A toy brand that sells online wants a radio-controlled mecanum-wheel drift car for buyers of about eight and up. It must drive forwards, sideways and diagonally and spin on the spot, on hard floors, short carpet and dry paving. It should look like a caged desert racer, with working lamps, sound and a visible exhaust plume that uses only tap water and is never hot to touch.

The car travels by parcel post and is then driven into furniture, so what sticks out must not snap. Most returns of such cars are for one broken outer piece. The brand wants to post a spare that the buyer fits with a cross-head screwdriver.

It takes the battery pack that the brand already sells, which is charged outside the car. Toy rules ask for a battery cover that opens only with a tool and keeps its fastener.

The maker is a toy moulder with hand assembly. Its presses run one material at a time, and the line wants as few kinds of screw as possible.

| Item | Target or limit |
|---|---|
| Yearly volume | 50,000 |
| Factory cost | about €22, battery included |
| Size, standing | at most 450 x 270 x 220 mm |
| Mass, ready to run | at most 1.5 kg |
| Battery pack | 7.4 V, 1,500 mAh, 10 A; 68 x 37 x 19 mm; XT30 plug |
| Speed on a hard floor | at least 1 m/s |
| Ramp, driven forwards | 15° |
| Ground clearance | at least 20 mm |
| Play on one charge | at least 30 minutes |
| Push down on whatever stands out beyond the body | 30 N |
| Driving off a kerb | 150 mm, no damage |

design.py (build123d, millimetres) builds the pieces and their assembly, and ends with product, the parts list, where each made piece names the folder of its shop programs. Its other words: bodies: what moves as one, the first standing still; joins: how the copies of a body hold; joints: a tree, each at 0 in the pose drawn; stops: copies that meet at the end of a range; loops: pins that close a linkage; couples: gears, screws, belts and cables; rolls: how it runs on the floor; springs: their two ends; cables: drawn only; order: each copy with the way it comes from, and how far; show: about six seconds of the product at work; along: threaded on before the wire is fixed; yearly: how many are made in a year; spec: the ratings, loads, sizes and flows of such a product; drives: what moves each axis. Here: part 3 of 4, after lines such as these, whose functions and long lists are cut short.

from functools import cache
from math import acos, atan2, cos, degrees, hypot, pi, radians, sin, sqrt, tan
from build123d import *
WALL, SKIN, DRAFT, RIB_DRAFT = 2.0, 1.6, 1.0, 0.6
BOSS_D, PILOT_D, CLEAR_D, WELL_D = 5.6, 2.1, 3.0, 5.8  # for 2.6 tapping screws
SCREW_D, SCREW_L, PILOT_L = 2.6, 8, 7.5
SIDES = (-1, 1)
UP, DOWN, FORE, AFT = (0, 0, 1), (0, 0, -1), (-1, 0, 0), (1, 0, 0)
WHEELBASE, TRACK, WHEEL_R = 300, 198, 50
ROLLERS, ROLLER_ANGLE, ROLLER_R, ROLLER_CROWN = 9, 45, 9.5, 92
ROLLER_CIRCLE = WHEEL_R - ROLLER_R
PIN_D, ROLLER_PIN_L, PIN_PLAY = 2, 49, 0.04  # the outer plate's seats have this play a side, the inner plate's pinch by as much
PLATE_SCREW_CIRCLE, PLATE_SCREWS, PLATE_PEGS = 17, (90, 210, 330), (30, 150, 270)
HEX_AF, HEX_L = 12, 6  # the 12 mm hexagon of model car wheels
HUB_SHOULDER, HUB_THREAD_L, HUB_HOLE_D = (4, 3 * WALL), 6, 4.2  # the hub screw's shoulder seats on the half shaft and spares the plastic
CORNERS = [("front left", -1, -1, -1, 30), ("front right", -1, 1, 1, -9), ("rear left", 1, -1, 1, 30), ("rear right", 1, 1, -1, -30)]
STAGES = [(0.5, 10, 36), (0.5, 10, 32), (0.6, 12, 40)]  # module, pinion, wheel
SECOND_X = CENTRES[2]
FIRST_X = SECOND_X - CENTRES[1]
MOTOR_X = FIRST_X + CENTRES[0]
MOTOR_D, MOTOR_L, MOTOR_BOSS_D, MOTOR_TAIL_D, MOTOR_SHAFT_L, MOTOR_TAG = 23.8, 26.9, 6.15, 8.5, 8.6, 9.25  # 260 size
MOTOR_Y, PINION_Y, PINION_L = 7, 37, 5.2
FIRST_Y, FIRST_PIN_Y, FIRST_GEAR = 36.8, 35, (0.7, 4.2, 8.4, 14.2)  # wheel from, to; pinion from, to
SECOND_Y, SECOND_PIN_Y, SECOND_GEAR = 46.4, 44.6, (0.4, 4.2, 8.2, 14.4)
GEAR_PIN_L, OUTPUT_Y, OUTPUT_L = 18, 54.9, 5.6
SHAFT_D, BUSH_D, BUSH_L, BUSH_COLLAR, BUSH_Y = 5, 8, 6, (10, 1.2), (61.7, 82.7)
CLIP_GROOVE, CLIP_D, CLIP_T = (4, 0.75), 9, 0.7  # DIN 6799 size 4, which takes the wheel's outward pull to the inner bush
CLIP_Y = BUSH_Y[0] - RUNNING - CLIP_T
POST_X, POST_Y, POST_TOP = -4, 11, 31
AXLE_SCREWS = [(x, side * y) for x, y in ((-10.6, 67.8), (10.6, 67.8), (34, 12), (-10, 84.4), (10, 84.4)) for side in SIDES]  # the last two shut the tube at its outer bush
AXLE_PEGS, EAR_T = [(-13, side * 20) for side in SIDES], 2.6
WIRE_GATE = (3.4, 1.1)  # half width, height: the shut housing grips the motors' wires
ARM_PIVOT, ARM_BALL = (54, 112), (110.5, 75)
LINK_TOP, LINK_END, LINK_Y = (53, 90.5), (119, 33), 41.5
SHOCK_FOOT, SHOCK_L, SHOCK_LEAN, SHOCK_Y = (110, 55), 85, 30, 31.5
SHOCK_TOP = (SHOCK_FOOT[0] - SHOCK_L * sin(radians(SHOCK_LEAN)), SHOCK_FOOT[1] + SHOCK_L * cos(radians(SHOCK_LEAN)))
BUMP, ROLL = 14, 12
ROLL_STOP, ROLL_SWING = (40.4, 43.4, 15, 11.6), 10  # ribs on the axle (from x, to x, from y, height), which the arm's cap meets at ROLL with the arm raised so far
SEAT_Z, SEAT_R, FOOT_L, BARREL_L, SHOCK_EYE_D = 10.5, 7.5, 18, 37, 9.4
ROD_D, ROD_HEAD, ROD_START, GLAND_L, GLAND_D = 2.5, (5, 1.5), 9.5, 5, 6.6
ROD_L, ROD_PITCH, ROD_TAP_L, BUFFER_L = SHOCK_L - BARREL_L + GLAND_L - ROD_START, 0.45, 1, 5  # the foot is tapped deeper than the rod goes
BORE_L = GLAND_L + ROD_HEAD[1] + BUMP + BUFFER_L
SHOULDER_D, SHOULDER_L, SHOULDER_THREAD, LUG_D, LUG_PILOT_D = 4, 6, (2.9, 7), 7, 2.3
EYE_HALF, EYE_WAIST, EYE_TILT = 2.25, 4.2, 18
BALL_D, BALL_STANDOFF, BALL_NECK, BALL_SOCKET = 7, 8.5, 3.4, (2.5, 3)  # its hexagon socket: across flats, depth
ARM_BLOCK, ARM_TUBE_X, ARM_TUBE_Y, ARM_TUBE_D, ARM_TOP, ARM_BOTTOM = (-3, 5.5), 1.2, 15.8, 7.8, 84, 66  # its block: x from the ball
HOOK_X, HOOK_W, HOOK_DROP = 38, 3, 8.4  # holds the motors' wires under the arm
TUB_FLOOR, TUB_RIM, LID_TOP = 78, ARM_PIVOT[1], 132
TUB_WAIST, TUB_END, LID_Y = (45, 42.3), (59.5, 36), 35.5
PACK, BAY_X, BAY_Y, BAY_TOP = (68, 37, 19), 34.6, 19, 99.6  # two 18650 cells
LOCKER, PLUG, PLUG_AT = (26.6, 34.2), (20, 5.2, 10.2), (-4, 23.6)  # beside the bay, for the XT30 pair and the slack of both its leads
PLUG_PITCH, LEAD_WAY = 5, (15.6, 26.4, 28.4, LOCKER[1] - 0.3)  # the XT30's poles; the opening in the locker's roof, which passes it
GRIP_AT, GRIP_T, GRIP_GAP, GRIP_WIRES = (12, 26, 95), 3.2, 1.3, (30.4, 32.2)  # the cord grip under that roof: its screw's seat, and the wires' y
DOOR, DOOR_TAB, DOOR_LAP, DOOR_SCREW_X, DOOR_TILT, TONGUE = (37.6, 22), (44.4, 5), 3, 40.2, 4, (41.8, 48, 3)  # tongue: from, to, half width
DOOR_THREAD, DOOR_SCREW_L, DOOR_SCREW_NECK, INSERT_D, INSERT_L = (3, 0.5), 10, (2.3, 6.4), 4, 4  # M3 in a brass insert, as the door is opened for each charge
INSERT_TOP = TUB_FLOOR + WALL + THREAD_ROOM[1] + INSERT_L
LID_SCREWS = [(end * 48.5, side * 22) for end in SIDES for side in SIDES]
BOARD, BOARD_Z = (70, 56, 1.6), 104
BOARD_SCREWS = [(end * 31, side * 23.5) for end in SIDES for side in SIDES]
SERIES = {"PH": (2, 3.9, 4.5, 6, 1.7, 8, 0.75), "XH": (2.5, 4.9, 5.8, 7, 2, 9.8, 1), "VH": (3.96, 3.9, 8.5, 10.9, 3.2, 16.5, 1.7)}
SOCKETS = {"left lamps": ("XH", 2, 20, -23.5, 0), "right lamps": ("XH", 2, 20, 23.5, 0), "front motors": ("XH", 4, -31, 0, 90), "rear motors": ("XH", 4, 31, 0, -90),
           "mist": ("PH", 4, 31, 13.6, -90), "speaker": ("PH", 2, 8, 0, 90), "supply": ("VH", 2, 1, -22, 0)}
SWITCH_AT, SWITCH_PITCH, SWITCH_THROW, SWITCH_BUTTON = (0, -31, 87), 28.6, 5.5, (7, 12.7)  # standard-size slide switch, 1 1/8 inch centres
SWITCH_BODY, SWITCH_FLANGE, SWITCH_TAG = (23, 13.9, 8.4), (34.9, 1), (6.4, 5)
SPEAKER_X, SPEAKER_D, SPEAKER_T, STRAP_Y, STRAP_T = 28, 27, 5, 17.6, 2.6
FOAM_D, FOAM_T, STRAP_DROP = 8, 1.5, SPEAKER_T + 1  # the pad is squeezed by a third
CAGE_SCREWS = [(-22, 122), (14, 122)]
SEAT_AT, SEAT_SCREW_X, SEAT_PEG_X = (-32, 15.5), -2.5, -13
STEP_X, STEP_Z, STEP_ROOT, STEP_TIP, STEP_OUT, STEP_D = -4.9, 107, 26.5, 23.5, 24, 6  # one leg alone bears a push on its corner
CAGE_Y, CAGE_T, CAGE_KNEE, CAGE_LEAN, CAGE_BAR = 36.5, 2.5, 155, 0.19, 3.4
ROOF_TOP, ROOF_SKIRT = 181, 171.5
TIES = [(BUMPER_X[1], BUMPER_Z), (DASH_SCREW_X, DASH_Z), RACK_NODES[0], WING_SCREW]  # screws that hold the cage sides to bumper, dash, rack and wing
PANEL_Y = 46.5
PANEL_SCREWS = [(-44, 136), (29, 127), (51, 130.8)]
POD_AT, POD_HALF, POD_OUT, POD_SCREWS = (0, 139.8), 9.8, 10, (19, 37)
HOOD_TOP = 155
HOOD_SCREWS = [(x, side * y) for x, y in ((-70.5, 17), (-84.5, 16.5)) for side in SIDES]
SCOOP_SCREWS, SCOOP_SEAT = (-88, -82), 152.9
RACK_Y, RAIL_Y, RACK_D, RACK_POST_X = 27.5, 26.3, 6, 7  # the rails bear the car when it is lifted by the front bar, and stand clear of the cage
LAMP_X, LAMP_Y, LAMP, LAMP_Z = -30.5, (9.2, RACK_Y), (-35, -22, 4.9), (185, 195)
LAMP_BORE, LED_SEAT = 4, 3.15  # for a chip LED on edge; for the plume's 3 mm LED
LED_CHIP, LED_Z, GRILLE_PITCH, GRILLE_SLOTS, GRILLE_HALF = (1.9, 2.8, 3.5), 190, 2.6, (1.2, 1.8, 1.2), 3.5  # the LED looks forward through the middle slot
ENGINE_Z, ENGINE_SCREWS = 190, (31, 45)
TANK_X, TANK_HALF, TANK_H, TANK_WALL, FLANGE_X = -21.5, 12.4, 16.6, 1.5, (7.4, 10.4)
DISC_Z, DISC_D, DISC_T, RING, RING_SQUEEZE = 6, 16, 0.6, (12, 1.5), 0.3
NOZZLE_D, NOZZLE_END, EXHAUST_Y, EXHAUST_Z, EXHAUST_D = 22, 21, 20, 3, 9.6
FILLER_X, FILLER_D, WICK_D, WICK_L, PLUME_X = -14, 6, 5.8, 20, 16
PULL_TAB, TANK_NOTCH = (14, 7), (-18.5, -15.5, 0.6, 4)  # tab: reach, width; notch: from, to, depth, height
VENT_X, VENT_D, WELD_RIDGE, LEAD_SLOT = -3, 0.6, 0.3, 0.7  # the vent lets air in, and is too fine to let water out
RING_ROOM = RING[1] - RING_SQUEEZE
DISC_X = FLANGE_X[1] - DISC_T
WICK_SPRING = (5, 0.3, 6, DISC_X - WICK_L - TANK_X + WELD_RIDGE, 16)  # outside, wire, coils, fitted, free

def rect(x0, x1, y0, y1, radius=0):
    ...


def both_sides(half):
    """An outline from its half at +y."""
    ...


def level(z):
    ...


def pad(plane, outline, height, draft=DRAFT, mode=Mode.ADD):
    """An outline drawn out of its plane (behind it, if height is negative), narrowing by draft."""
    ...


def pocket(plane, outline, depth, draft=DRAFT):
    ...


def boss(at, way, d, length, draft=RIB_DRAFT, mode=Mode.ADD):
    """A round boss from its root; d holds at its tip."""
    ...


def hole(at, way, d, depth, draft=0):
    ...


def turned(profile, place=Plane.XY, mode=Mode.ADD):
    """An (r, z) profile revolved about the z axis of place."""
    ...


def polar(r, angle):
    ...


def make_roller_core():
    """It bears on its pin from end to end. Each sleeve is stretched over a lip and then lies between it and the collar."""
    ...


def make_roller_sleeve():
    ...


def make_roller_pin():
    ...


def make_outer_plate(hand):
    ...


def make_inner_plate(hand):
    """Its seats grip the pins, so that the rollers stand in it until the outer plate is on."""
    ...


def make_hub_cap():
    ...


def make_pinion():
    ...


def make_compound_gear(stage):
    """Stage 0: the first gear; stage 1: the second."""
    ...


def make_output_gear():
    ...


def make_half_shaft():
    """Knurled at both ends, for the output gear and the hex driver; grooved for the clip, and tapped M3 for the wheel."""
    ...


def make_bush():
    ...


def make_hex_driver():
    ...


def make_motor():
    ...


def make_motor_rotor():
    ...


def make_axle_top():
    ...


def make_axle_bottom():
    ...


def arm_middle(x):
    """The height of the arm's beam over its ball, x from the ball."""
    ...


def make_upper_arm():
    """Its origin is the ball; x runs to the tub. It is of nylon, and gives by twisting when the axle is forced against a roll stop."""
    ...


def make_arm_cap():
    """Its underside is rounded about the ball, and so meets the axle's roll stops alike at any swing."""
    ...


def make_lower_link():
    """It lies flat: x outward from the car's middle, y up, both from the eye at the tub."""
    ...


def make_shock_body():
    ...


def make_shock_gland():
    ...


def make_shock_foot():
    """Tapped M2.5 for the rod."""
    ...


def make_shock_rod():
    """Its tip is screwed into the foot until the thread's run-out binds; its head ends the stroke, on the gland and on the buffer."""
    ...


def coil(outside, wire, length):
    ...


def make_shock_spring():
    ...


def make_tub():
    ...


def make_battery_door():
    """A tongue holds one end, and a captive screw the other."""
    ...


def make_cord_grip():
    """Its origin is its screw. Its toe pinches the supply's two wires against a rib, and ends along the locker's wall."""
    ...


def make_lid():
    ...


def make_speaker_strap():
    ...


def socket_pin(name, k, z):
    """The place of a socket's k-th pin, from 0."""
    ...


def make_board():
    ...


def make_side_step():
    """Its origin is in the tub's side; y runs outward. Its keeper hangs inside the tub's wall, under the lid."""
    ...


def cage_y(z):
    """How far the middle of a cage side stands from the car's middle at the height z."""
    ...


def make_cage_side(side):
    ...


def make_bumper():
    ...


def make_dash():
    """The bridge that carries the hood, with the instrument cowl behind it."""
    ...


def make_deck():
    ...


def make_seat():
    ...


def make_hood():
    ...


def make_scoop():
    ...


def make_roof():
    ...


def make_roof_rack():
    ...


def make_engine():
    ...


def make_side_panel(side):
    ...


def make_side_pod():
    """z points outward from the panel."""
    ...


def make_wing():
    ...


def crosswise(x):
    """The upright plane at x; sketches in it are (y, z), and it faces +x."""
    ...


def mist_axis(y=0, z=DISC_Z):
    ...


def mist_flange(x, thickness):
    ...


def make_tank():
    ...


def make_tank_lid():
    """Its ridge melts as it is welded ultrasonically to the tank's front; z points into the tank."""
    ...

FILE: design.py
def make_nozzle():
    face, r = FLANGE_X[1], NOZZLE_D / 2
    with BuildPart() as part:
        mist_flange(face, WALL)
        turned([(0, face + WALL), (r - 0.1, face + WALL), (r - 0.3, NOZZLE_END - 2), (r - 1, NOZZLE_END - 2), (r - 1.4, NOZZLE_END), (0, NOZZLE_END)], mist_axis())
        turned([(0, face), (RING[0] / 2 + RING[1] + 0.15, face), (RING[0] / 2 + RING[1] + 0.15, face + RING_ROOM), (5.4, face + RING_ROOM), (5.4, face + 2.4),
                (r - 3.2, face + 3.2), (r - 2.8, NOZZLE_END), (0, NOZZLE_END)], mist_axis(), Mode.SUBTRACT)
        for side in SIDES:
            boss((face + WALL, side * EXHAUST_Y, EXHAUST_Z), AFT, EXHAUST_D - 0.4, NOZZLE_END - 3 - face - WALL, DRAFT)
            hole((NOZZLE_END - 3, side * EXHAUST_Y, EXHAUST_Z), FORE, WELL_D, NOZZLE_END - 3 - face - WALL, DRAFT)
            hole((face, side * EXHAUST_Y, EXHAUST_Z), AFT, CLEAR_D, WALL)
        pocket(crosswise(face), rect(-1.6, 1.6, DISC_Z - r - 1, DISC_Z - 7), LEAD_SLOT, 0)  # grips the disc's leads
        hole((PLUME_X, 0, DISC_Z - r), UP, LED_SEAT, 4)  # for the lamp
    return part.part


def make_filler_plug():
    """Its tab reaches past the tank's front, where a finger gets under it."""
    reach, width = PULL_TAB
    with BuildPart() as part:
        r = FILLER_D / 2
        turned([(0, -4), (r - 0.4, -4), (r + 0.6, -2.4), (r + 0.35, -1.9), (r + 0.35, 0), (5.6, 0), (5.4, 1.6, 0.8), (0, 1.6)])
        pad(level(0), rect(-reach, 0, -width / 2, width / 2, 2), 1.4)
        pad(level(1.4), rect(0.6 - reach, 2.4 - reach, 1.2 - width / 2, width / 2 - 1.2), 0.8, 20)
        hole((0, 0, -4), UP, 2.6, 3.8)
    return part.part


def make_wick_spring():
    return coil(WICK_SPRING[0], WICK_SPRING[1], WICK_SPRING[3])


# ================================================================ bought parts
def cross_recess(top, size):
    for outline in (rect(-size / 2, size / 2, -0.3, 0.3), rect(-0.3, 0.3, -size / 2, size / 2)):
        pocket(level(top), outline, -size / 2.4, 0)


def make_tapping_screw():
    r, length = SCREW_D / 2, SCREW_L
    with BuildPart() as part:
        turned([(0, -length), (0.25, -length), (r, 0.8 * SCREW_D - length), (r, 0), (2.45, 0), (2.45, 1.25), (1.65, 2.16), (0, 2.16)])
        cross_recess(2.16, 2.6)
    return part.part


def make_insert():
    with BuildPart() as part:
        turned(rect(1.5, INSERT_D / 2, -INSERT_L, 0))
    return part.part


def make_foam_pad():
    with BuildPart() as part:
        boss((0, 0, 0), UP, FOAM_D, FOAM_T, 0)
    return part.part


def make_door_screw():
    """Its thread is screwed once through the door's tapped hole; the neck then keeps it there."""
    (neck_d, neck_l), length = DOOR_SCREW_NECK, DOOR_SCREW_L
    with BuildPart() as part:
        turned([(0, -length), (1.15, -length), (1.5, 0.36 - length), (1.5, -neck_l), (neck_d / 2, -neck_l), (neck_d / 2, 0), (2.8, 0), (2.8, 1.08), (1.6, 2.4), (0, 2.4)])
        cross_recess(2.4, 3)
    return part.part


def make_hub_screw():
    """Its origin is the shoulder that bears on the half shaft."""
    (d, top), length = HUB_SHOULDER, HUB_THREAD_L
    with BuildPart() as part:
        turned([(0, -length), (1.15, -length), (1.5, 0.36 - length), (1.5, 0), (d / 2, 0), (d / 2, top), (3.4, top), (3.4, top + 1), (2.2, top + 2.2), (0, top + 2.2)])
        cross_recess(top + 2.2, 3)
    return part.part


def make_shaft_clip():
    """Its mouth opens toward +x."""
    groove_d = CLIP_GROOVE[0]
    with BuildPart() as part:
        turned(rect(groove_d / 2, CLIP_D / 2, 0, CLIP_T))
        pocket(level(0), both_sides([(0, 1.67), (1.2, 1.67), (CLIP_D / 2, 3)]), CLIP_T, 0)
    return part.part


def make_buffer():
    with BuildPart() as part:
        turned(rect(ROD_D / 2, ROD_HEAD[0] / 2, 0, BUFFER_L))
    return part.part


def screw_tip():
    d, length = SHOULDER_THREAD
    return [(0, -length), (0.7, -length), (d / 2, 1.2 - length), (d / 2, 0)]


def make_shoulder_screw():
    """Its origin is the shoulder that bears on the lug."""
    with BuildPart() as part:
        turned([*screw_tip(), (SHOULDER_D / 2, 0), (SHOULDER_D / 2, SHOULDER_L), (3.4, SHOULDER_L), (3.4, SHOULDER_L + 0.8), (2.2, SHOULDER_L + 1.6), (0, SHOULDER_L + 1.6)])
        cross_recess(SHOULDER_L + 1.6, 3)
    return part.part


def make_ball_stud():
    with BuildPart() as part:
        turned([*screw_tip(), (BALL_NECK / 2, 0), (BALL_NECK / 2, BALL_STANDOFF), (0, BALL_STANDOFF)])
        with BuildSketch():
            RegularPolygon(2.5, 6, major_radius=False)
        extrude(amount=1.6)
        with Locations((0, 0, BALL_STANDOFF)):
            Sphere(BALL_D / 2)
        with BuildSketch(level(BALL_STANDOFF + BALL_D / 2)):
            RegularPolygon(BALL_SOCKET[0] / 2, 6, major_radius=False)
        extrude(amount=-BALL_SOCKET[1], mode=Mode.SUBTRACT)
    return part.part


def make_gear_pin():
    with BuildPart() as part:
        boss((0, 0, 0), UP, PIN_D, GEAR_PIN_L, 0)
        chamfer(part.edges().filter_by(GeomType.CIRCLE), 0.2)
    return part.part


def make_battery():
    length, width, height = PACK
    with BuildPart() as part:
        pad(crosswise(-length / 2), rect(-width / 2, width / 2, 0, height, height / 2 - 0.3), length, 0)
    return part.part


def make_battery_plug():
    with BuildPart() as part:
        pad(level(0), rect(-PLUG[0] / 2, PLUG[0] / 2, -PLUG[1] / 2, PLUG[1] / 2, 0.5), PLUG[2], 0)
    return part.part


def make_socket(series, pins):
    pitch, beyond, width, height, floor, _, drill = SERIES[series]
    length = (pins - 1) * pitch + beyond
    with BuildPart() as part:
        pad(level(0), rect(-length / 2, length / 2, -width / 2, width / 2), height, 0)
        pocket(level(height), rect(0.8 - length / 2, length / 2 - 0.8, 0.8 - width / 2, width / 2 - 0.8), floor - height, 0)
        pocket(level(height), rect(-1, 1, -width / 2, 0), -3.5, 0)
        for k in range(pins):
            boss(((k - (pins - 1) / 2) * pitch, 0, 0), DOWN, drill - 0.15, 2.6, 0)
    return part.part


def make_plug(series, pins):
    """Its key runs in the socket's slot."""
    pitch, beyond, width, height, floor, mated, _ = SERIES[series]
    length = (pins - 1) * pitch + beyond
    with BuildPart() as part:
        pad(level(floor), rect(0.79 - length / 2, length / 2 - 0.79, 0.79 - width / 2, width / 2 - 0.79), mated - floor, 0)
        pad(level(height - 3), rect(-0.9, 0.9, -width / 2, 0), 4.5, 0)
        pad(level(mated), rect(-length / 2, length / 2, -width / 2, width / 2 - 0.6), -1, 0)
    return part.part


def make_switch():
    (length, width, height), (flange_l, flange_t), (tag_x, tag_l) = SWITCH_BODY, SWITCH_FLANGE, SWITCH_TAG
    half, reach = SWITCH_BUTTON[0] / 2 + 0.1, SWITCH_THROW / 2
    with BuildPart() as part:
        pad(level(0), rect(-flange_l / 2, flange_l / 2, -width / 2, width / 2, 2), flange_t, 0)
        pad(level(flange_t), rect(-length / 2, length / 2, -width / 2, width / 2), height - flange_t, 0)
        pocket(level(flange_t), rect(-7 - reach, 7 + reach, -5.05, 5.05), 4.1, 0)
        pocket(level(0), rect(-half - reach, half + reach, -half, half), flange_t, 0)
        for end in SIDES:
            hole((end * SWITCH_PITCH / 2, 0, 0), UP, 3.45, flange_t)
            pad(level(height), rect(end * tag_x - 1.4, end * tag_x + 1.4, -0.3, 0.3), tag_l, 0)
    return part.part


def make_switch_slider():
    (size, height), foot = SWITCH_BUTTON, SWITCH_FLANGE[1] + 0.05
    with BuildPart() as part:
        pad(level(foot), rect(-7, 7, -5, 5), 4, 0)
        pad(level(foot), rect(-size / 2, size / 2, -size / 2, size / 2), -height - foot, 0)
    return part.part


def make_speaker():
    with BuildPart() as part:
        turned([(0, -1), (11.5, -0.4), (11.5, 0), (SPEAKER_D / 2, 0), (SPEAKER_D / 2, -2), (8, -3), (7, -SPEAKER_T), (0, -SPEAKER_T)])
        for side in SIDES:
            pad(level(-2), rect(-11, -8.6, side * 0.8, side * 3), -1.6, 0)
    return part.part


def make_lamp():
    with BuildPart() as part:
        turned([(0, 0), (1.9, 0), (1.9, 1), (1.5, 1), (1.5, 5.16, 1.45), (0, 5.16)])
        for side in SIDES:
            pad(level(0), rect(side * 1, side * 1.5, -0.25, 0.25), -4, 0)
    return part.part


def make_roof_lamp():
    """A 3528 chip LED on its wires; it shines toward -x."""
    depth, width, height = LED_CHIP
    with BuildPart() as part:
        Box(depth, width, height)
        hole((-depth / 2, 0, 0), AFT, 2.2, 0.2)
    return part.part


def make_mist_disc():
    with BuildPart() as part:
        boss((0, 0, 0), UP, DISC_D, DISC_T, 0)
    return part.part


def make_o_ring():
    with BuildPart() as part:
        Torus((RING[0] + RING[1]) / 2, RING[1] / 2)
    return part.part


def make_wick():
    with BuildPart() as part:
        boss((0, 0, 0), UP, WICK_D, WICK_L, 0)
    return part.part


# ================================================================ where the copies stand
END_NAME = {-1: "front", 1: "rear"}
SUSPENDED = [(name, end, side) for name, end, side, _, _ in CORNERS]


def facing(at, way):
    return Plane(origin=at, z_dir=way).location


def turned_round(end):
    """Both axles and both arms are alike; the rear ones stand turned round."""
    return Rot(0, 0, 180 if end > 0 else 0)


def axle_place(end):
    return Pos(end * WHEELBASE / 2, 0, WHEEL_R) * turned_round(end)


def arm_place(end):
    return Pos(end * ARM_BALL[0], 0, ARM_BALL[1]) * turned_round(end)


def train_place(end, side, x, y):
    return Plane(origin=(end * (WHEELBASE / 2 - x), side * y, WHEEL_R), x_dir=(-end, 0, 0), z_dir=(0, side, 0)).location


def wheel_place(corner):
    _, end, side, _, angle = corner
    return Plane(origin=(end * WHEELBASE / 2, side * TRACK / 2, WHEEL_R), x_dir=(-side, 0, 0), z_dir=(0, side, 0)).location * Rot(0, 0, angle)


def roller_place(corner, k):
    return wheel_place(corner) * Rot(0, 0, k * 360 / ROLLERS) * Pos(0, ROLLER_CIRCLE, 0) * Rot(0, corner[3] * ROLLER_ANGLE, 0)


def pivot(point, end, y):
    return (end * point[0], y, point[1])


def link_place(end, side):
    return Plane(origin=pivot(LINK_TOP, end, side * LINK_Y), x_dir=(end, 0, 0), z_dir=(0, -end, 0)).location


def shock_place(end, side, along=0.0):
    """z runs up the shock from its lower eye."""
    s, c = sin(radians(SHOCK_LEAN)), cos(radians(SHOCK_LEAN))
    return Plane(origin=pivot(SHOCK_FOOT, end, side * SHOCK_Y), x_dir=(c, 0, end * s), z_dir=(-end * s, 0, c)).location * Pos(0, 0, along)


def pod_place(side):
    return Plane(origin=(POD_AT[0], side * PANEL_Y, POD_AT[1]), x_dir=AFT, z_dir=(0, side, 0)).location


def spot(place, *local):
    return list((place * Pos(*local)).position) if local else list(place.position)


def heading(place, way=UP):
    return list((place * Pos(*way)).position - place.position)


OVER = Rot(0, 180, 0)
MIST = Pos(WHEELBASE / 2, 0, WHEEL_R + POST_TOP)
ON_DISC_AXIS = MIST * mist_axis().location
ROLLER_PLACES = [roller_place(corner, k) for corner in CORNERS for k in range(ROLLERS)]
LAMP_PLACES = [Pos(LAMP_X, side * y, LED_Z) for side in SIDES for y in LAMP_Y]
SOCKET_PLACES = {name: Pos(x, y, BOARD_Z + BOARD[2]) * Rot(0, 0, angle) for name, (_, _, x, y, angle) in SOCKETS.items()}
PIVOTS = [(LINK_TOP, LINK_Y), (LINK_END, LINK_Y), (SHOCK_TOP, SHOCK_Y), (SHOCK_FOOT, SHOCK_Y)]
SCREWS = {
    **{corner[0]: [wheel_place(corner) * Pos(*polar(PLATE_SCREW_CIRCLE, angle), WALL) for angle in PLATE_SCREWS] for corner in CORNERS},
    **{f"{END_NAME[end]} axle": [axle_place(end) * Pos(x, y, -EAR_T) * OVER for x, y in AXLE_SCREWS] for end in SIDES},
    **{f"{END_NAME[end]} arm": [arm_place(end) * Pos(ARM_TUBE_X, side * ARM_TUBE_Y, WALL) for side in SIDES] for end in SIDES},
    "lid": [Pos(x, y, TUB_RIM - WALL) * OVER for x, y in LID_SCREWS],
    "grip": [Pos(GRIP_AT) * Pos(0, 0, -GRIP_T) * OVER],
    "board": [Pos(x, y, BOARD_Z + BOARD[2]) for x, y in BOARD_SCREWS],
    "switch": [Pos(SWITCH_AT) * Pos(end * SWITCH_PITCH / 2, 0, SWITCH_FLANGE[1]) for end in SIDES],
    "strap": [Pos(SPEAKER_X, side * STRAP_Y, LID_TOP - WALL - STRAP_DROP - STRAP_T) * OVER for side in SIDES],
    "seats": [Pos(SEAT_AT[0] + SEAT_SCREW_X, side * SEAT_AT[1], LID_TOP - WALL) * OVER for side in SIDES],
    **{("cage", side): [facing((x, side * (CAGE_Y + CAGE_T), z), (0, side, 0)) for x, z in CAGE_SCREWS] for side in SIDES},
    **{("panel", side): [facing((x, side * PANEL_Y, z), (0, side, 0)) for x, z in PANEL_SCREWS] for side in SIDES},
    **{("pod", side): [pod_place(side) * Pos(x, 0, -WALL) * OVER for x in POD_SCREWS] for side in SIDES},
    "hood": [Pos(x, y, HOOD_TOP) for x, y in HOOD_SCREWS],
    "scoop": [Pos(x, 0, SCOOP_SEAT) * OVER for x in SCOOP_SCREWS],
    "rack": [Pos(RACK_POST_X, side * RACK_Y, ROOF_TOP - SKIN) * OVER for side in SIDES],
    "engine": [Pos(x, 0, ENGINE_Z - WALL) * OVER for x in ENGINE_SCREWS],
    "tank": [MIST * Pos(-POST_X, side * POST_Y, WALL) for side in SIDES],
    "nozzle": [MIST * facing((FLANGE_X[1] + WALL, side * EXHAUST_Y, EXHAUST_Z), AFT) for side in SIDES],
}

if __name__ == "__main__":
    core, sleeve, roller_pin, hub_cap = make_roller_core(), make_roller_sleeve(), make_roller_pin(), make_hub_cap()

    inner_a, inner_b, outer_a, outer_b = make_inner_plate(1), make_inner_plate(-1), make_outer_plate(1), make_outer_plate(-1)
    motor, rotor, pinion, first, second, output = make_motor(), make_motor_rotor(), make_pinion(), make_compound_gear(0), make_compound_gear(1), make_output_gear()
    gear_pin, shaft, bush, hex_driver, axle_top, axle_bottom = make_gear_pin(), make_half_shaft(), make_bush(), make_hex_driver(), make_axle_top(), make_axle_bottom()
    arm, arm_cap, link, ball_stud, shoulder_screw = make_upper_arm(), make_arm_cap(), make_lower_link(), make_ball_stud(), make_shoulder_screw()
    shock_body, gland, foot, rod, spring = make_shock_body(), make_shock_gland(), make_shock_foot(), make_shock_rod(), make_shock_spring()
    step, seat, pod, roof_lamp, o_ring = make_side_step(), make_seat(), make_side_pod(), make_roof_lamp(), make_o_ring()
    socket, plug, drive_socket, drive_plug = make_socket("XH", 2), make_plug("XH", 2), make_socket("XH", 4), make_plug("XH", 4)
    screw = tie_screw = make_tapping_screw()
    hub_screw, shaft_clip, buffer = make_hub_screw(), make_shaft_clip(), make_buffer()
    assembly = Compound(children=[
        Location() * make_tub(),  # Tub-1
        Location() * make_lid(),  # Lid-1
        Pos(0, 0, TUB_FLOOR) * make_battery_door(),  # Battery door-1
        Pos(DOOR_SCREW_X, 0, INSERT_TOP) * make_insert(),  # Insert-1
        Pos(DOOR_SCREW_X, 0, TUB_FLOOR) * OVER * make_door_screw(),  # Door screw-1
        Pos(0, 0, TUB_FLOOR + WALL + 0.1) * make_battery(),  # Battery-1
        Pos(*PLUG_AT, TUB_FLOOR + WALL + 0.1) * make_battery_plug(),  # Battery plug-1
        Pos(GRIP_AT) * make_cord_grip(),  # Cord grip-1
        Pos(0, 0, BOARD_Z) * make_board(),  # Main board-1
        *[SOCKET_PLACES[name] * socket for name in ("left lamps", "right lamps")],  # Socket
        *[SOCKET_PLACES[name] * plug for name in ("left lamps", "right lamps")],  # Plug
        *[SOCKET_PLACES[name] * drive_socket for name in ("front motors", "rear motors")],  # Drive socket
        *[SOCKET_PLACES[name] * drive_plug for name in ("front motors", "rear motors")],  # Drive plug
        SOCKET_PLACES["mist"] * make_socket("PH", 4),  # Mist socket-1
        SOCKET_PLACES["mist"] * make_plug("PH", 4),  # Mist plug-1
        SOCKET_PLACES["speaker"] * make_socket("PH", 2),  # Sound socket-1
        SOCKET_PLACES["speaker"] * make_plug("PH", 2),  # Sound plug-1
        SOCKET_PLACES["supply"] * make_socket("VH", 2),  # Supply socket-1
        SOCKET_PLACES["supply"] * make_plug("VH", 2),  # Supply plug-1
        Pos(SWITCH_AT) * make_switch(),  # Switch-1
        Pos(SWITCH_AT) * Pos(-SWITCH_THROW / 2, 0, 0) * make_switch_slider(),  # Switch slider-1
        Pos(SPEAKER_X, 0, LID_TOP - WALL) * make_speaker(),  # Speaker-1
        Pos(SPEAKER_X, 0, LID_TOP - WALL - STRAP_DROP) * make_foam_pad(),  # Foam pad-1
        Pos(SPEAKER_X, 0, LID_TOP - WALL - STRAP_DROP - STRAP_T) * make_speaker_strap(),  # Speaker strap-1
        *[Pos(STEP_X, side * TUB_WAIST[1], STEP_Z) * turned_round(-side) * step for side in SIDES],  # Side step
        *[Pos(SEAT_AT[0], side * SEAT_AT[1], LID_TOP) * seat for side in SIDES],  # Seat
        Location() * make_cage_side(-1),  # Left cage side-1
        Location() * make_cage_side(1),  # Right cage side-1
        Location() * make_side_panel(-1),  # Left panel-1
        Location() * make_side_panel(1),  # Right panel-1
        *[pod_place(side) * pod for side in SIDES],  # Side pod
        Location() * make_bumper(),  # Bumper-1
        Location() * make_dash(),  # Dash-1
        Location() * make_deck(),  # Rear deck-1
        Location() * make_hood(),  # Hood-1
        Location() * make_scoop(),  # Scoop-1
        Location() * make_roof(),  # Roof-1
        Location() * make_roof_rack(),  # Roof rack-1
        Location() * make_engine(),  # Dummy engine-1
        Location() * make_wing(),  # Wing-1
        *[place * roof_lamp for place in LAMP_PLACES],  # Roof lamp
        *[axle_place(end) * axle_top for end in SIDES],  # Axle top
        *[axle_place(end) * axle_bottom for end in SIDES],  # Axle bottom
        *[facing((end * (ARM_BALL[0] + BALL_STANDOFF), 0, ARM_BALL[1]), (-end, 0, 0)) * ball_stud for end in SIDES],  # Ball stud
        *[arm_place(end) * arm for end in SIDES],  # Upper arm
        *[arm_place(end) * arm_cap for end in SIDES],  # Arm cap
        *[link_place(end, side) * link for _, end, side in SUSPENDED],  # Lower link
        *[shock_place(end, side, SHOCK_L) * OVER * shock_body for _, end, side in SUSPENDED],  # Shock body
        *[shock_place(end, side, SHOCK_L - BARREL_L) * OVER * gland for _, end, side in SUSPENDED],  # Shock gland
        *[shock_place(end, side, SHOCK_L - BARREL_L + BORE_L - BUFFER_L) * buffer for _, end, side in SUSPENDED],  # Buffer
        *[shock_place(end, side, ROD_START) * rod for _, end, side in SUSPENDED],  # Shock rod
        *[shock_place(end, side) * foot for _, end, side in SUSPENDED],  # Shock foot
        *[shock_place(end, side, SEAT_Z) * spring for _, end, side in SUSPENDED],  # Shock spring
        *[facing(pivot(point, end, side * (y - SHOULDER_L / 2)), (0, side, 0)) * shoulder_screw for _, end, side in SUSPENDED for point, y in PIVOTS],  # Shoulder screw
        *[train_place(end, side, MOTOR_X, MOTOR_Y) * motor for _, end, side in SUSPENDED],  # Motor
        *[train_place(end, side, MOTOR_X, MOTOR_Y) * rotor for _, end, side in SUSPENDED],  # Motor rotor
        *[train_place(end, side, MOTOR_X, PINION_Y) * pinion for _, end, side in SUSPENDED],  # Pinion
        *[train_place(end, side, FIRST_X, FIRST_Y) * first for _, end, side in SUSPENDED],  # First gear
        *[train_place(end, side, SECOND_X, SECOND_Y) * second for _, end, side in SUSPENDED],  # Second gear
        *[train_place(end, side, x, y) * gear_pin for _, end, side in SUSPENDED for x, y in ((FIRST_X, FIRST_PIN_Y), (SECOND_X, SECOND_PIN_Y))],  # Gear pin
        *[train_place(end, side, 0, OUTPUT_Y) * output for _, end, side in SUSPENDED],  # Output gear
        *[train_place(end, side, 0, OUTPUT_Y) * shaft for _, end, side in SUSPENDED],  # Half shaft
        *[train_place(end, side, 0, CLIP_Y) * shaft_clip for _, end, side in SUSPENDED],  # Shaft clip
        *[train_place(end, side, 0, y + BUSH_L / 2) * bush for _, end, side in SUSPENDED for y in BUSH_Y],  # Bush
        *[wheel_place(corner) * Pos(0, 0, -WALL - HEX_L) * hex_driver for corner in CORNERS],  # Hex driver
        *[wheel_place(corner) * OVER * inner_a for corner in CORNERS if corner[3] > 0],  # Inner plate A
        *[wheel_place(corner) * OVER * inner_b for corner in CORNERS if corner[3] < 0],  # Inner plate B
        *[wheel_place(corner) * outer_a for corner in CORNERS if corner[3] > 0],  # Outer plate A
        *[wheel_place(corner) * outer_b for corner in CORNERS if corner[3] < 0],  # Outer plate B
        *[wheel_place(corner) * hub_cap for corner in CORNERS],  # Hub cap
        *[wheel_place(corner) * Pos(0, 0, -WALL) * hub_screw for corner in CORNERS],  # Hub screw
        *[place * roller_pin for place in ROLLER_PLACES],  # Roller pin
        *[place * core for place in ROLLER_PLACES],  # Roller core
        *[place * way * sleeve for place in ROLLER_PLACES for way in (Location(), OVER)],  # Roller sleeve
        MIST * make_tank(),  # Tank-1
        MIST * crosswise(TANK_X - WELD_RIDGE).location * make_tank_lid(),  # Tank lid-1
        MIST * make_nozzle(),  # Nozzle-1
        MIST * Pos(FILLER_X, 0, TANK_H + 0.2) * make_filler_plug(),  # Filler plug-1
        ON_DISC_AXIS * Pos(0, 0, DISC_X) * make_mist_disc(),  # Mist disc-1
        *[ON_DISC_AXIS * Pos(0, 0, x) * o_ring for x in (DISC_X - RING_ROOM / 2, FLANGE_X[1] + RING_ROOM / 2)],  # Seal ring
        ON_DISC_AXIS * Pos(0, 0, DISC_X - WICK_L) * make_wick(),  # Wick-1
        ON_DISC_AXIS * Pos(0, 0, TANK_X - WELD_RIDGE) * make_wick_spring(),  # Wick spring-1
        MIST * Pos(PLUME_X, 0, DISC_Z - NOZZLE_D / 2 - 1) * Rot(0, 0, 90) * make_lamp(),  # Lamp-1
        *[facing((x, side * (cage_y(z) + CAGE_T / 2), z), (0, side, 0)) * tie_screw for side in SIDES for x, z in TIES],  # Tie screw
        *[place * screw for places in SCREWS.values() for place in places],  # Screw
    ])


# ================================================================ the product
def copies(piece, k=0, each=1):
    """The names of the k-th set of copies of a piece."""
    return [f"{piece}-{k * each + n + 1}" for n in range(each)]


def screws(group):
    before = sum(len(SCREWS[g]) for g in list(SCREWS)[:list(SCREWS).index(group)])
    return [f"Screw-{before + n + 1}" for n in range(len(SCREWS[group]))]


def put(names, way=None, travel=0):
    return {"put": [names] if isinstance(names, str) else names, **({"from": list(way), "travel": travel} if way else {})}


def group(name, *steps):
    return {"group": name, "steps": list(steps)}


def plate(kind, k):
    hand = CORNERS[k][3]
    return f"{kind} plate {'A' if hand > 0 else 'B'}-{sum(corner[3] == hand for corner in CORNERS[:k + 1])}"


RATIOS = [wheel / pinion for _, pinion, wheel in STAGES]
REDUCTION = RATIOS[0] * RATIOS[1] * RATIOS[2]
MOTOR_RPM, MOTOR_STALL, MOTOR_RATED, EFFICIENCY = 12000, 0.010, 0.0025, 0.73  # N m at 7.4 V
KNOCK = 30
SWING = (0, 27.9)  # of an upper arm, between the ends of the shocks' stroke
MIST_COPIES = ["Tank-1", "Tank lid-1", "Nozzle-1", "Filler plug-1", "Mist disc-1", "Seal ring-1", "Seal ring-2", "Wick-1", "Wick spring-1", "Lamp-1", *screws("tank"), *screws("nozzle")]

bodies, joins, joints, loops, couples, stops, springs, drives = {"frame": ["Tub-1"], "switch": ["Switch slider-1"]}, [], [], [], [], [], [], []
build_wheels, build_axles, build_shocks, hang_axles, hang_shocks, fit_shocks, fit_wheels = [], [], [], [], [], [], []
joints.append({"name": "power", "type": "slide", "on": "frame", "moves": "switch", "at": list(SWITCH_AT), "axis": list(AFT), "range": [0, SWITCH_THROW], "holds_by": ["Switch slider-1", "Switch-1"]})

# The suspension is "lifted" for its ranges: it rises from its top-out stops when the ground lifts a wheel, an axle rolls only as it rises, and the strokes are those of a level axle
for e, end in enumerate(SIDES):
    axle, arm_body, inward = f"{END_NAME[end]} axle", f"{END_NAME[end]} arm", (-end, 0, 0)
    bodies[arm_body] = [*copies("Upper arm", e), *copies("Arm cap", e), *screws(arm_body)]
    bodies[axle] = [*copies("Axle top", e), *copies("Axle bottom", e), *copies("Ball stud", e), *copies("Motor", e, 2), *copies("Gear pin", e, 4), *copies("Bush", e, 4), *screws(axle),
                    *(MIST_COPIES if end > 0 else [])]
    joints.append({"name": f"{END_NAME[end]} swing", "type": "hinge", "on": "frame", "moves": arm_body, "at": pivot(ARM_PIVOT, end, 0), "axis": [0, -end, 0], "range": list(SWING), "lifted": True})
    joints.append({"name": f"{END_NAME[end]} roll", "type": "ball", "on": arm_body, "moves": axle, "at": pivot(ARM_BALL, end, 0), "axis": list(AFT),
                   "range": {"tilt": [-24, 24], "lean": [-24, 24], "turn": [-ROLL, ROLL]}, "after": {f"{END_NAME[end]} swing": ROLL_SWING}, "lifted": True})
    stops += [{"joint": f"{END_NAME[end]} roll.turn", "at": way * ROLL, "between": [*copies("Arm cap", e), *copies("Axle top", e)]} for way in SIDES]
    trains = []
    for k in (2 * e, 2 * e + 1):
        name, _, side = SUSPENDED[k]
        corner, out, back = CORNERS[k], (0, side, 0), (0, -side, 0)
        one = lambda piece: f"{piece}-{k + 1}"
        (first_pin, second_pin), (inner_bush, outer_bush), pivot_screws = copies("Gear pin", k, 2), copies("Bush", k, 2), copies("Shoulder screw", k, 4)
        numbers = range(k * ROLLERS, (k + 1) * ROLLERS)

        # the drive: motor, two greased compound gears on steel pins, half shaft and wheel
        bodies[f"{name} wheel"] = [one("Half shaft"), one("Shaft clip"), one("Output gear"), one("Hex driver"), plate("Inner", k), plate("Outer", k), one("Hub cap"), one("Hub screw"),
                                   *copies("Roller pin", k, ROLLERS), *screws(name)]
        bodies.update({f"{name} second gear": [one("Second gear")], f"{name} first gear": [one("First gear")], f"{name} rotor": [one("Motor rotor"), one("Pinion")]})
        for body, x, y in (("wheel", 0, BUSH_Y[1]), ("second gear", SECOND_X, SECOND_Y + 5), ("first gear", FIRST_X, FIRST_Y + 5), ("rotor", MOTOR_X, MOTOR_Y + MOTOR_L)):
            joints.append({"name": f"{name} {body}", "type": "hinge", "on": axle, "moves": f"{name} {body}", "at": spot(train_place(end, side, x, y)), "axis": [0, -1, 0]})
        for follows, drive, ratio, pair in (("second gear", "wheel", RATIOS[2], ("Second gear", "Output gear")), ("first gear", "second gear", RATIOS[1], ("First gear", "Second gear")),
                                            ("rotor", "first gear", RATIOS[0], ("Pinion", "First gear"))):
            couples.append({"follows": f"{name} {follows}", "drive": f"{name} {drive}", "ratio": -ratio, "between": [one(piece) for piece in pair]})
        drives.append({"joint": f"{name} wheel", "by": [one("Motor"), one("Motor rotor")], "rated": round(MOTOR_RATED * REDUCTION * EFFICIENCY, 2),
                       "peak": round(MOTOR_STALL * REDUCTION * EFFICIENCY, 2), "speed": round(MOTOR_RPM * 6 / REDUCTION)})
        joins += [[one("Pinion"), one("Motor rotor"), "press"], [one("Output gear"), one("Half shaft"), "press"], [one("Hex driver"), one("Half shaft"), "press"]]  # all three on knurls
        joins.append([one("Shaft clip"), one("Half shaft"), "snap"])
        build_axles += [group(f"{name} motor", put([one("Motor"), one("Motor rotor")]), put(one("Pinion"), out, 8)),
                        group(f"{name} first gear", put(first_pin), put(one("First gear"), out, 20)),
                        group(f"{name} second gear", put(second_pin), put(one("Second gear"), out, 20)),
                        group(f"{name} shaft", put(one("Half shaft")), put(outer_bush, back, 40), put(inner_bush, back, 20), put(one("Shaft clip"), (end, 0, 0), 10),
                              put(one("Output gear"), back, 10), put(one("Hex driver"), out, 10))]
        build_axles.append(group(f"{name} train", put(f"@{name} shaft"), put(f"@{name} second gear", inward, 6), put(f"@{name} first gear", back, 20), put(f"@{name} motor", inward, 12)))
        trains.append(put(f"@{name} train", UP, 30))

        # the wheel's free rollers
        for n in numbers:
            roller, place, sleeves = f"roller {n + 1}", ROLLER_PLACES[n], copies("Roller sleeve", n, 2)
            bodies[roller] = [*copies("Roller core", n), *sleeves]
            joints.append({"name": roller, "type": "hinge", "on": f"{name} wheel", "moves": roller, "at": spot(place), "axis": heading(place)})
            joins += [[name_of_sleeve, f"Roller core-{n + 1}", "press"] for name_of_sleeve in sleeves]
            build_wheels.append(group(roller, put(copies("Roller core", n)), put(sleeves[0], heading(place), 22), put(sleeves[1], heading(place, DOWN), 22), put(copies("Roller pin", n), heading(place), ROLLER_PIN_L)))
        build_wheels.append(group(f"{name} wheel", put(plate("Inner", k)), put([f"@roller {n + 1}" for n in numbers], out, 30), put(plate("Outer", k), out, 30), put(screws(name), out, 26)))
        fit_wheels += [put(f"@{name} wheel", out, 25), put(one("Hub cap"), out, 22), put(one("Hub screw"), out, 30)]

        up_shock, down_shock = heading(shock_place(end, side)), heading(shock_place(end, side), DOWN)
        rocking = {"tilt": [-EYE_TILT + 2, EYE_TILT - 2], "lean": [-EYE_TILT + 2, EYE_TILT - 2], "turn": [-30, 30]}
        bodies[axle] += [pivot_screws[1], pivot_screws[3]]
        bodies.update({f"{name} link": [one("Lower link")], f"{name} shock": [one("Shock body"), one("Shock gland"), one("Buffer"), one("Shock spring")], f"{name} rod": [one("Shock rod"), one("Shock foot")]})
        joints += [{"name": f"{name} link", "type": "ball", "on": "frame", "moves": f"{name} link", "at": pivot(LINK_TOP, end, side * LINK_Y), "axis": [0, 1, 0], "range": rocking, "lifted": True},
                   {"name": f"{name} shock", "type": "ball", "on": "frame", "moves": f"{name} shock", "at": pivot(SHOCK_TOP, end, side * SHOCK_Y), "axis": [0, 1, 0], "range": rocking, "lifted": True},
                   {"name": f"{name} stroke", "type": "slide", "on": f"{name} shock", "moves": f"{name} rod", "at": spot(shock_place(end, side, SHOCK_L - BARREL_L)), "axis": up_shock, "range": [0, BUMP],
                    "after": {f"{END_NAME[end]} roll.turn": 0}, "lifted": True}]
        loops += [{"between": [f"{name} link", axle], "type": "ball", "at": pivot(LINK_END, end, side * LINK_Y), "axis": [0, 1, 0]},
                  {"between": [f"{name} rod", axle], "type": "ball", "at": pivot(SHOCK_FOOT, end, side * SHOCK_Y), "axis": [0, 1, 0]}]
        stops += [{"joint": f"{name} stroke", "at": 0, "between": [one("Shock rod"), one("Shock gland")]}, {"joint": f"{name} stroke", "at": BUMP, "between": [one("Shock rod"), one("Buffer")]}]
        springs.append({"copy": one("Shock spring"), "from": [f"{name} rod", spot(shock_place(end, side, SEAT_Z))], "to": [f"{name} shock", spot(shock_place(end, side, SHOCK_L - SEAT_Z))]})
        joins += [[one("Shock gland"), one("Shock body"), "glue"], [one("Buffer"), one("Shock body"), "press"]]
        build_shocks.append(group(f"{name} shock", put(one("Shock body")), put(one("Buffer"), down_shock, 30), put(one("Shock rod"), down_shock, 20), put(one("Shock gland"), down_shock, 50),
                                  put(one("Shock spring"), down_shock, 70), put(one("Shock foot"), down_shock, 15)))
        hang_axles += [put(one("Lower link"), DOWN, 40), put(pivot_screws[:2], out, 30)]
        hang_shocks += [put(f"@{name} shock", out, 20), put(pivot_screws[2], out, 20)]
        fit_shocks.append(put(pivot_screws[3], out, 30))
    build_axles.append(group(axle, put(copies("Axle bottom", e)), *trains, put(copies("Axle top", e), UP, 30), put(screws(axle), DOWN, 30), put(copies("Ball stud", e), inward, 15),
                             {"put": copies("Arm cap", e), "path": [[0, 0, -4.5], [-end * 15, 0, 0]]}, put(copies("Upper arm", e), UP, 15), put(screws(arm_body), UP, 20)))

joins += [["Foam pad-1", "Speaker strap-1", "glue"], ["Insert-1", "Tub-1", "press"]]  # the insert is knurled and set hot
joins += [["Tank lid-1", "Tank-1", "weld"], ["Filler plug-1", "Tank-1", "press"], ["Lamp-1", "Nozzle-1", "glue"], *[[name, "Roof rack-1", "glue"] for name in copies("Roof lamp", 0, 4)]]
SOCKET_COPIES = [*copies("Socket", 0, 2), *copies("Drive socket", 0, 2), "Mist socket-1", "Sound socket-1", "Supply socket-1"]
PLUG_COPIES = [*copies("Plug", 0, 2), *copies("Drive plug", 0, 2), "Mist plug-1", "Sound plug-1", "Supply plug-1"]
joins += [*[[socket, "Main board-1", "solder"] for socket in SOCKET_COPIES], *[[plug, socket, "press"] for plug, socket in zip(PLUG_COPIES, SOCKET_COPIES)]]  # the plugs hold by their friction locks
LEFT, RIGHT = (0, -1, 0), (0, 1, 0)
FLANKS = (("left", -1, LEFT), ("right", 1, RIGHT))
order = [
    *build_axles, *build_shocks, *build_wheels,
    group("mist unit", put("Tank-1"), put("Tank lid-1", FORE, 8), put("Wick spring-1", AFT, 35), put("Wick-1", AFT, 25), put("Seal ring-1", AFT, 5), put("Mist disc-1", AFT, 5),
          put("Seal ring-2", AFT, 5), put("Nozzle-1", AFT, 10), put(screws("nozzle"), AFT, 20), put("Filler plug-1", UP, 6), put("Lamp-1", DOWN, 8)),
    group("roof", put("Roof rack-1"), put(copies("Roof lamp", 0, 4), DOWN, 15), put("Dummy engine-1", UP, 15), put(screws("engine"), DOWN, 12), put("Roof-1", DOWN, 15), put(screws("rack"), DOWN, 20)),
    group("hood", put("Hood-1"), put("Scoop-1", UP, 10), put(screws("scoop"), DOWN, 20)),
    *[group(f"{name} panel", put(f"{name.title()} panel-1"), put(copies("Side pod", k), out, 10), put(screws(("pod", side)), (0, -side, 0), 16)) for k, (name, side, out) in enumerate(FLANKS)],
    group("body", put("Lid-1"), put(copies("Seat", 0, 2), UP, 10), put(screws("seats"), DOWN, 28),
          put("Speaker-1", DOWN, 25), put("Foam pad-1", DOWN, 20), put("Speaker strap-1", DOWN, 20), put(screws("strap"), DOWN, 22), *hang_shocks,
          put("Right cage side-1", RIGHT, 20), put(screws(("cage", 1)), RIGHT, 15), *[put(piece, LEFT, 8) for piece in ("Bumper-1", "Dash-1", "Rear deck-1", "Wing-1", "@roof")],
          put(copies("Tie screw", 1, len(TIES)), RIGHT, 15), put("Left cage side-1", LEFT, 20), put(screws(("cage", -1)) + copies("Tie screw", 0, len(TIES)), LEFT, 15), put("@hood", UP, 20), put(screws("hood"), UP, 12),
          *[step for name, side, out in FLANKS for step in (put(f"@{name} panel", out, 15), put(screws(("panel", side)), out, 12))]),
    group("board", put("Main board-1"), put(SOCKET_COPIES, UP, 5)),
    # the supply's harness comes ready soldered: its switch is screwed down, and its XT30 drops through the locker's roof and is laid into the forks from below
    put("Tub-1"), put("Insert-1", UP, 30), put(["Switch-1", "Switch slider-1"], UP, 40), put(screws("switch"), UP, 35),
    put("Battery plug-1", DOWN, 20), put("Cord grip-1", DOWN, 25), put(screws("grip"), DOWN, 25), put("@board", UP, 15), put(screws("board"), UP, 18),
    put(copies("Side step", 0, 2), UP, 15), put("@front axle", UP, 70), put("@rear axle", UP, 70), put("@mist unit", UP, 20), put(screws("tank"), UP, 25), *hang_axles,
    put(PLUG_COPIES, UP, 12), put("@body", UP, 80), put(screws("lid"), DOWN, 45), *fit_shocks,
    *fit_wheels, put("Battery-1", DOWN, 25),
    {"put": ["Battery door-1"], "turn": {"at": [-DOOR_TAB[0], 0, TUB_FLOOR + WALL], "axis": [0, 1, 0], "angle": DOOR_TILT}, "path": [[3.8, 0, -3.8 * tan(radians(DOOR_TILT))], [0, 0, -12]]},
    put("Door screw-1", DOWN, 15),
]


def lead(d, colour, *stations):
    return {"d": d, "finish": f"{colour} plastic", "through": [[body, list(at), list(way)] for body, at, way in stations]}


def plugged(name, k):
    return "frame", socket_pin(name, k, BOARD_Z + BOARD[2] + SERIES[SOCKETS[name][0]][5]), DOWN


def service_loop(x, y, z):
    """A lead that runs forward under the lid turns down and back at x."""
    return [("frame", (x, y, z), FORE), ("frame", (x - 3, y, z - 3), DOWN), ("frame", (x, y, z - 6), AFT)]


def along_arm(end, x, y, above):
    """A station on an upper arm's slope, x from its ball."""
    return f"{END_NAME[end]} arm", (end * (ARM_BALL[0] - x), y, ARM_BALL[1] + arm_middle(x) + above), (-end, 0, arm_middle(1) - arm_middle(0))


# Supply: battery 7.4 V, 10 A -> XT30 -> cord grip -> slide switch -> VH plug (10 A, 20 AWG) -> resettable fuse -> +BATT, 2 A running, 8 A at most, as each motor is held to 2 A.
# +3V3, 0.1 A: AMS1117 from +BATT, for the controller and the 2.4 GHz receiver. The controller reads +BATT through a divider.
# Each motor (2 A stalled, with its own PTC) has a MOSFET bridge with pulled-down inputs, a shunt by which the controller ends each pulse at 2 A, in reversing too,
# two pins of its axle's XH plug (3 A) and two 24 AWG wires in the hook under its upper arm; the bridge shorts it to brake.
# Roof lamps (two strings of two, 15 mA, XH plugs), plume lamp (15 mA) and speaker (0.1 A, PH plugs) each hang on a MOSFET, by 28 AWG wires.
# The mist disc (0.3 A, on the plume lamp's plug) has a 0.5 A resettable fuse, a MOSFET with a tapped step-up coil, and a capacitor that keeps direct current off the water.
# The switch cuts the drives. The controller's program, which also stops them when the radio is silent or the pack is low, is no part of this design.
# The leads of battery, speaker and roof lamps have loops
POWER_WIRE, MOTOR_WIRE, THIN_WIRE, POLES = 1.6, 1.3, 0.8, ((-1, "red"), (1, "black"))
cables = []
for name, end, side in SUSPENDED:
    axle, inward = f"{END_NAME[end]} axle", (-end, 0, 0)
    for k, tag in enumerate(SIDES):
        y = side * (0.8 + 1.6 * k)
        in_axle = lambda x, y, z: (end * (WHEELBASE / 2 - x), y, WHEEL_R + z)
        motors, pin = f"{END_NAME[end]} motors", 2 + k if side != end else 1 - k
        pin_y = socket_pin(motors, pin, 0)[1]
        cables.append(lead(MOTOR_WIRE, "black", (axle, in_axle(MOTOR_X + tag * MOTOR_TAG, side * 2.6, 0.8), inward), (axle, in_axle(29, y, WIRE_GATE[1] / 2), inward),
                           (axle, in_axle(32, y, WIRE_GATE[1] / 2), inward), (axle, in_axle(44, y, 9), (-end, 0, 1.4)), along_arm(end, 20, y, -9), along_arm(end, HOOK_X, y, -6.2),
                           ("frame", (end * TUB_END[0], y, 97), (-end, 0, 0.3)), ("frame", (end * 42, (y + 2 * pin_y) / 3, 112), (-end * 0.4, 0, 1)),
                           ("frame", (end * 35, pin_y, 120), inward), plugged(motors, pin)))
for side, start in ((-1, (PLUME_X, 1.25, -9)), (1, (FLANGE_X[1] + LEAD_SLOT / 2, 0.6, -1.6))):  # plume lamp and mist disc
    for pin, pole in enumerate(SIDES, 1 - side):
        y, (x, apart, z) = side * 1.2 - pole * 0.6, start
        in_mist = lambda x, y, z: spot(MIST, x, y, z)
        first = [("rear axle", in_mist(x, -pole * apart, z), FORE)] if side < 0 else [("rear axle", in_mist(x, -pole * apart, z), DOWN), ("rear axle", in_mist(x, -pole * apart, -5.4), DOWN)]
        cables.append(lead(THIN_WIRE, "black", *first, ("rear axle", in_mist(7, y, -8.4), FORE), ("rear axle", in_mist(-5, y, -1.5), FORE), ("rear axle", in_mist(-24, y, -1.5), FORE),
                           ("rear arm", (ARM_BALL[0], y, ARM_TOP + 4), (-1, 0, 0.3)), along_arm(1, 18, y, 7), along_arm(1, 38, y, 7),
                           ("frame", (TUB_END[0] - 1, y, 118.4), (-1, 0, 0.5)), ("frame", (50, y, 121), FORE),
                           ("frame", (35, socket_pin("mist", pin, 0)[1], 118), FORE), plugged("mist", pin)))
for name, side in (("left lamps", -1), ("right lamps", 1)):
    lamp_lead = lambda y, heading: ("frame", (LAMP_X, side * y, LED_Z - LED_CHIP[2] / 2), heading)
    under_roof = lambda y, heading: ("frame", (LAMP_X, side * y, ROOF_TOP - SKIN - 0.4), heading)
    inner, outer = LAMP_Y
    for pin, ((pole, colour), y) in enumerate(zip(POLES, (outer + 0.8, inner - 0.8))):
        loop_y = side * (15 - pole)
        cables.append(lead(THIN_WIRE, colour, lamp_lead(y, DOWN), under_roof(y, DOWN), ("frame", (LAMP_X + 5, side * y, ROOF_SKIRT + 4), AFT),
                           ("frame", (8, side * (30 - pole * 0.5), ROOF_SKIRT + 3.5), AFT), ("frame", (17, side * (32 - pole * 0.5), 160), DOWN),
                           ("frame", socket_pin(name, pin, LID_TOP - 1), DOWN), ("frame", (9, loop_y, 126), FORE), *service_loop(-14, loop_y, 126),
                           ("frame", (9, loop_y, 120), AFT), plugged(name, pin)))
    cables.append(lead(THIN_WIRE, "black", lamp_lead(outer - 0.8, DOWN), under_roof(outer - 0.8, DOWN), ("frame", (LAMP_X, side * (inner + outer) / 2, ROOF_SKIRT + 3), (0, -side, 0)),
                       under_roof(inner + 0.8, UP), lamp_lead(inner + 0.8, UP)))
for k, (pole, colour) in enumerate(POLES):
    cables.append(lead(THIN_WIRE, colour, ("frame", (SPEAKER_X - 10.6, pole * 1.9, LID_TOP - WALL - 3.3), FORE), *service_loop(-24, pole * 1.9, 126.7), ("frame", (2, pole, 120.7), AFT), plugged("speaker", k)))
    (plug_x, plug_y), (grip_x, _, grip_z), (switch_x, switch_y, switch_z), y = PLUG_AT, GRIP_AT, SWITCH_AT, GRIP_WIRES[k]
    plug_z, gripped, over_bay = TUB_FLOOR + WALL + 0.1 + (PLUG[2] + pole * PLUG_PITCH) / 2, grip_z - GRIP_GAP / 2, BAY_TOP + WALL + 1.2
    fork = lambda end, beyond: ("frame", (plug_x + end * (PLUG[0] / 2 + beyond), plug_y, plug_z), FORE)
    cables.append(lead(POWER_WIRE, colour, ("frame", (17, PACK[1] / 2, 89 + pole), (1, 1, 0)), ("frame", (25, 27, plug_z), RIGHT), ("frame", (20, 32, plug_z), FORE), fork(1, 2), fork(1, 0)))
    tag = lambda end, way: ("frame", (switch_x + end * SWITCH_TAG[0], switch_y, switch_z + SWITCH_BODY[2] + SWITCH_TAG[1] - 1), way)
    pin_x, pin_y, plug_top = plugged("supply", k)[1]
    to_board = [("frame", (pin_x, switch_y, plug_top - 4), UP), ("frame", (pin_x, (switch_y + pin_y) / 2, plug_top + 5), RIGHT), plugged("supply", k)]
    last = [("frame", (14, -y, over_bay + 4), (-1, 0, 0.6)), *to_board] if k else [("frame", (12, switch_y, over_bay + 2), FORE), tag(1, DOWN)]
    cables.append(lead(POWER_WIRE, colour, fork(-1, 0), fork(-1, 4), ("frame", (-24, 28, plug_z + 2), RIGHT), ("frame", (-18, y, plug_z + 4), AFT),
                       ("frame", (grip_x - 4, y, gripped), AFT), ("frame", (grip_x + 4, y, gripped), AFT), ("frame", (21.5, y, BAY_TOP), (0.3, 0, 1)), ("frame", (28, y, over_bay + 0.6), AFT),
                       ("frame", (y + 7, 22, over_bay), LEFT), ("frame", (y + 7, -22, over_bay), LEFT), ("frame", (28, -y, over_bay), FORE), *last))
    if not k:
        cables.append(lead(POWER_WIRE, colour, tag(-1, UP), *to_board))


def sprung(*strokes):
    return {f"{name} stroke": stroke for (name, _, _), stroke in zip(SUSPENDED, strokes)}


FREEWHEELING = {f"roller {n + 1}": 360 for n in range(len(ROLLER_PLACES))}

show = [
    {"move": {"power": SWITCH_THROW}, "seconds": 0.3}, {"light": True, "seconds": 0.3},
    {"move": {"roll": 220}, "seconds": 1.2},
    {"move": {"roll": 290, **sprung(10, 10, 0, 0)}, "seconds": 0.6},
    {"move": {"roll": 360, **sprung(10, 5.5, 5.5, 10)}, "seconds": 0.7},
    {"move": {"roll": 430, **sprung(5.5, 10, 10, 5.5), **FREEWHEELING}, "seconds": 0.9},
    {"move": {"roll": 500, **sprung(0, 0, 0, 0)}, "seconds": 0.6},
    {"move": {"roll": 0}, "seconds": 1.4},
]

BLACK, SILVER, GOLD = "#1b1b1d plastic", "#c4c6c9 paint", "gold"  # the gold is a vacuum-metallised film under tinted lacquer


def moulded(folder, material="ABS", finish=BLACK):
    return {"folder": folder, "material": material, "finish": finish}


def self_tapping(name, grams, finish):
    d, length = SHOULDER_THREAD
    return {"bought": name, "material": "steel", "finish": finish, "grams": grams, "threads": [{"male": True, "d": d, "pitch": -1.3, "from": [0, 0, 0], "to": [0, 0, -length]}]}


def m3_screw(name, grams, start, end):
    return {"bought": name, "material": "steel", "finish": "zinc steel", "grams": grams, "threads": [{"male": True, "d": 3, "pitch": 0.5, "from": [0, 0, -start], "to": [0, 0, -end]}]}


def connector(name, grams):
    return {"bought": f"JST {name}", "material": "PA6", "finish": "white plastic", "grams": grams}


MOTOR_NAME, SWITCH_NAME = "260-size brushed DC motor 7.4 V 2 A stall with knurled shaft, 100 nF suppressor and PTC", "standard-size slide switch SPST 11 A with detent"
product = {
    "name": "Mecanum-wheel RC drift buggy",
    "yearly": 50000,
    "pieces": {
        "Tub": moulded("tub"), "Lid": moulded("lid"), "Cord grip": moulded("cord_grip"), "Speaker strap": moulded("speaker_strap"),
        "Battery door": {**moulded("battery_door"), "threads": [{"male": False, "d": DOOR_THREAD[0], "pitch": DOOR_THREAD[1], "from": [DOOR_SCREW_X, 0, 0], "to": [DOOR_SCREW_X, 0, WALL]}]},
        "Side step": moulded("side_step", "PA6"), "Seat": moulded("seat"),
        "Left cage side": moulded("left_cage_side", "PA6"), "Right cage side": moulded("right_cage_side", "PA6"),
        "Left panel": moulded("left_panel", finish=SILVER), "Right panel": moulded("right_panel", finish=SILVER), "Side pod": moulded("side_pod"),
        "Bumper": moulded("bumper", "PA6"), "Dash": moulded("dash"), "Rear deck": moulded("rear_deck"), "Hood": moulded("hood", finish=SILVER), "Scoop": moulded("scoop"),
        "Roof": moulded("roof", finish=SILVER), "Roof rack": moulded("roof_rack"), "Dummy engine": moulded("dummy_engine", finish=SILVER), "Wing": moulded("wing", "PA6"),
        "Axle top": moulded("axle_top"), "Axle bottom": moulded("axle_bottom"),
        "Upper arm": moulded("upper_arm", "PA6"), "Arm cap": moulded("arm_cap"), "Lower link": moulded("lower_link", "PA6"),
        "Shock body": moulded("shock_body", finish=GOLD), "Shock gland": moulded("shock_gland", finish=GOLD),
        "Shock foot": {**moulded("shock_foot", finish=GOLD), "threads": [{"male": False, "d": ROD_D, "pitch": ROD_PITCH, "from": [0, 0, FOOT_L], "to": [0, 0, ROD_START - ROD_TAP_L]}]},
        "Shock rod": {"folder": "shock_rod", "material": "cold-heading steel C10C", "finish": "nickel",
                      "threads": [{"male": True, "d": ROD_D, "pitch": ROD_PITCH, "from": [0, 0, 0], "to": [0, 0, FOOT_L - ROD_START]}]},
        "Shock spring": {"folder": "shock_spring", "material": "stainless steel 304", "finish": "stainless steel"},
        "Pinion": moulded("pinion", "acetal (POM)", "white plastic"), "First gear": moulded("first_gear", "PA6", "white plastic"),
        "Second gear": moulded("second_gear", "acetal (POM)", "white plastic"), "Output gear": moulded("output_gear", "PA6", "white plastic"),
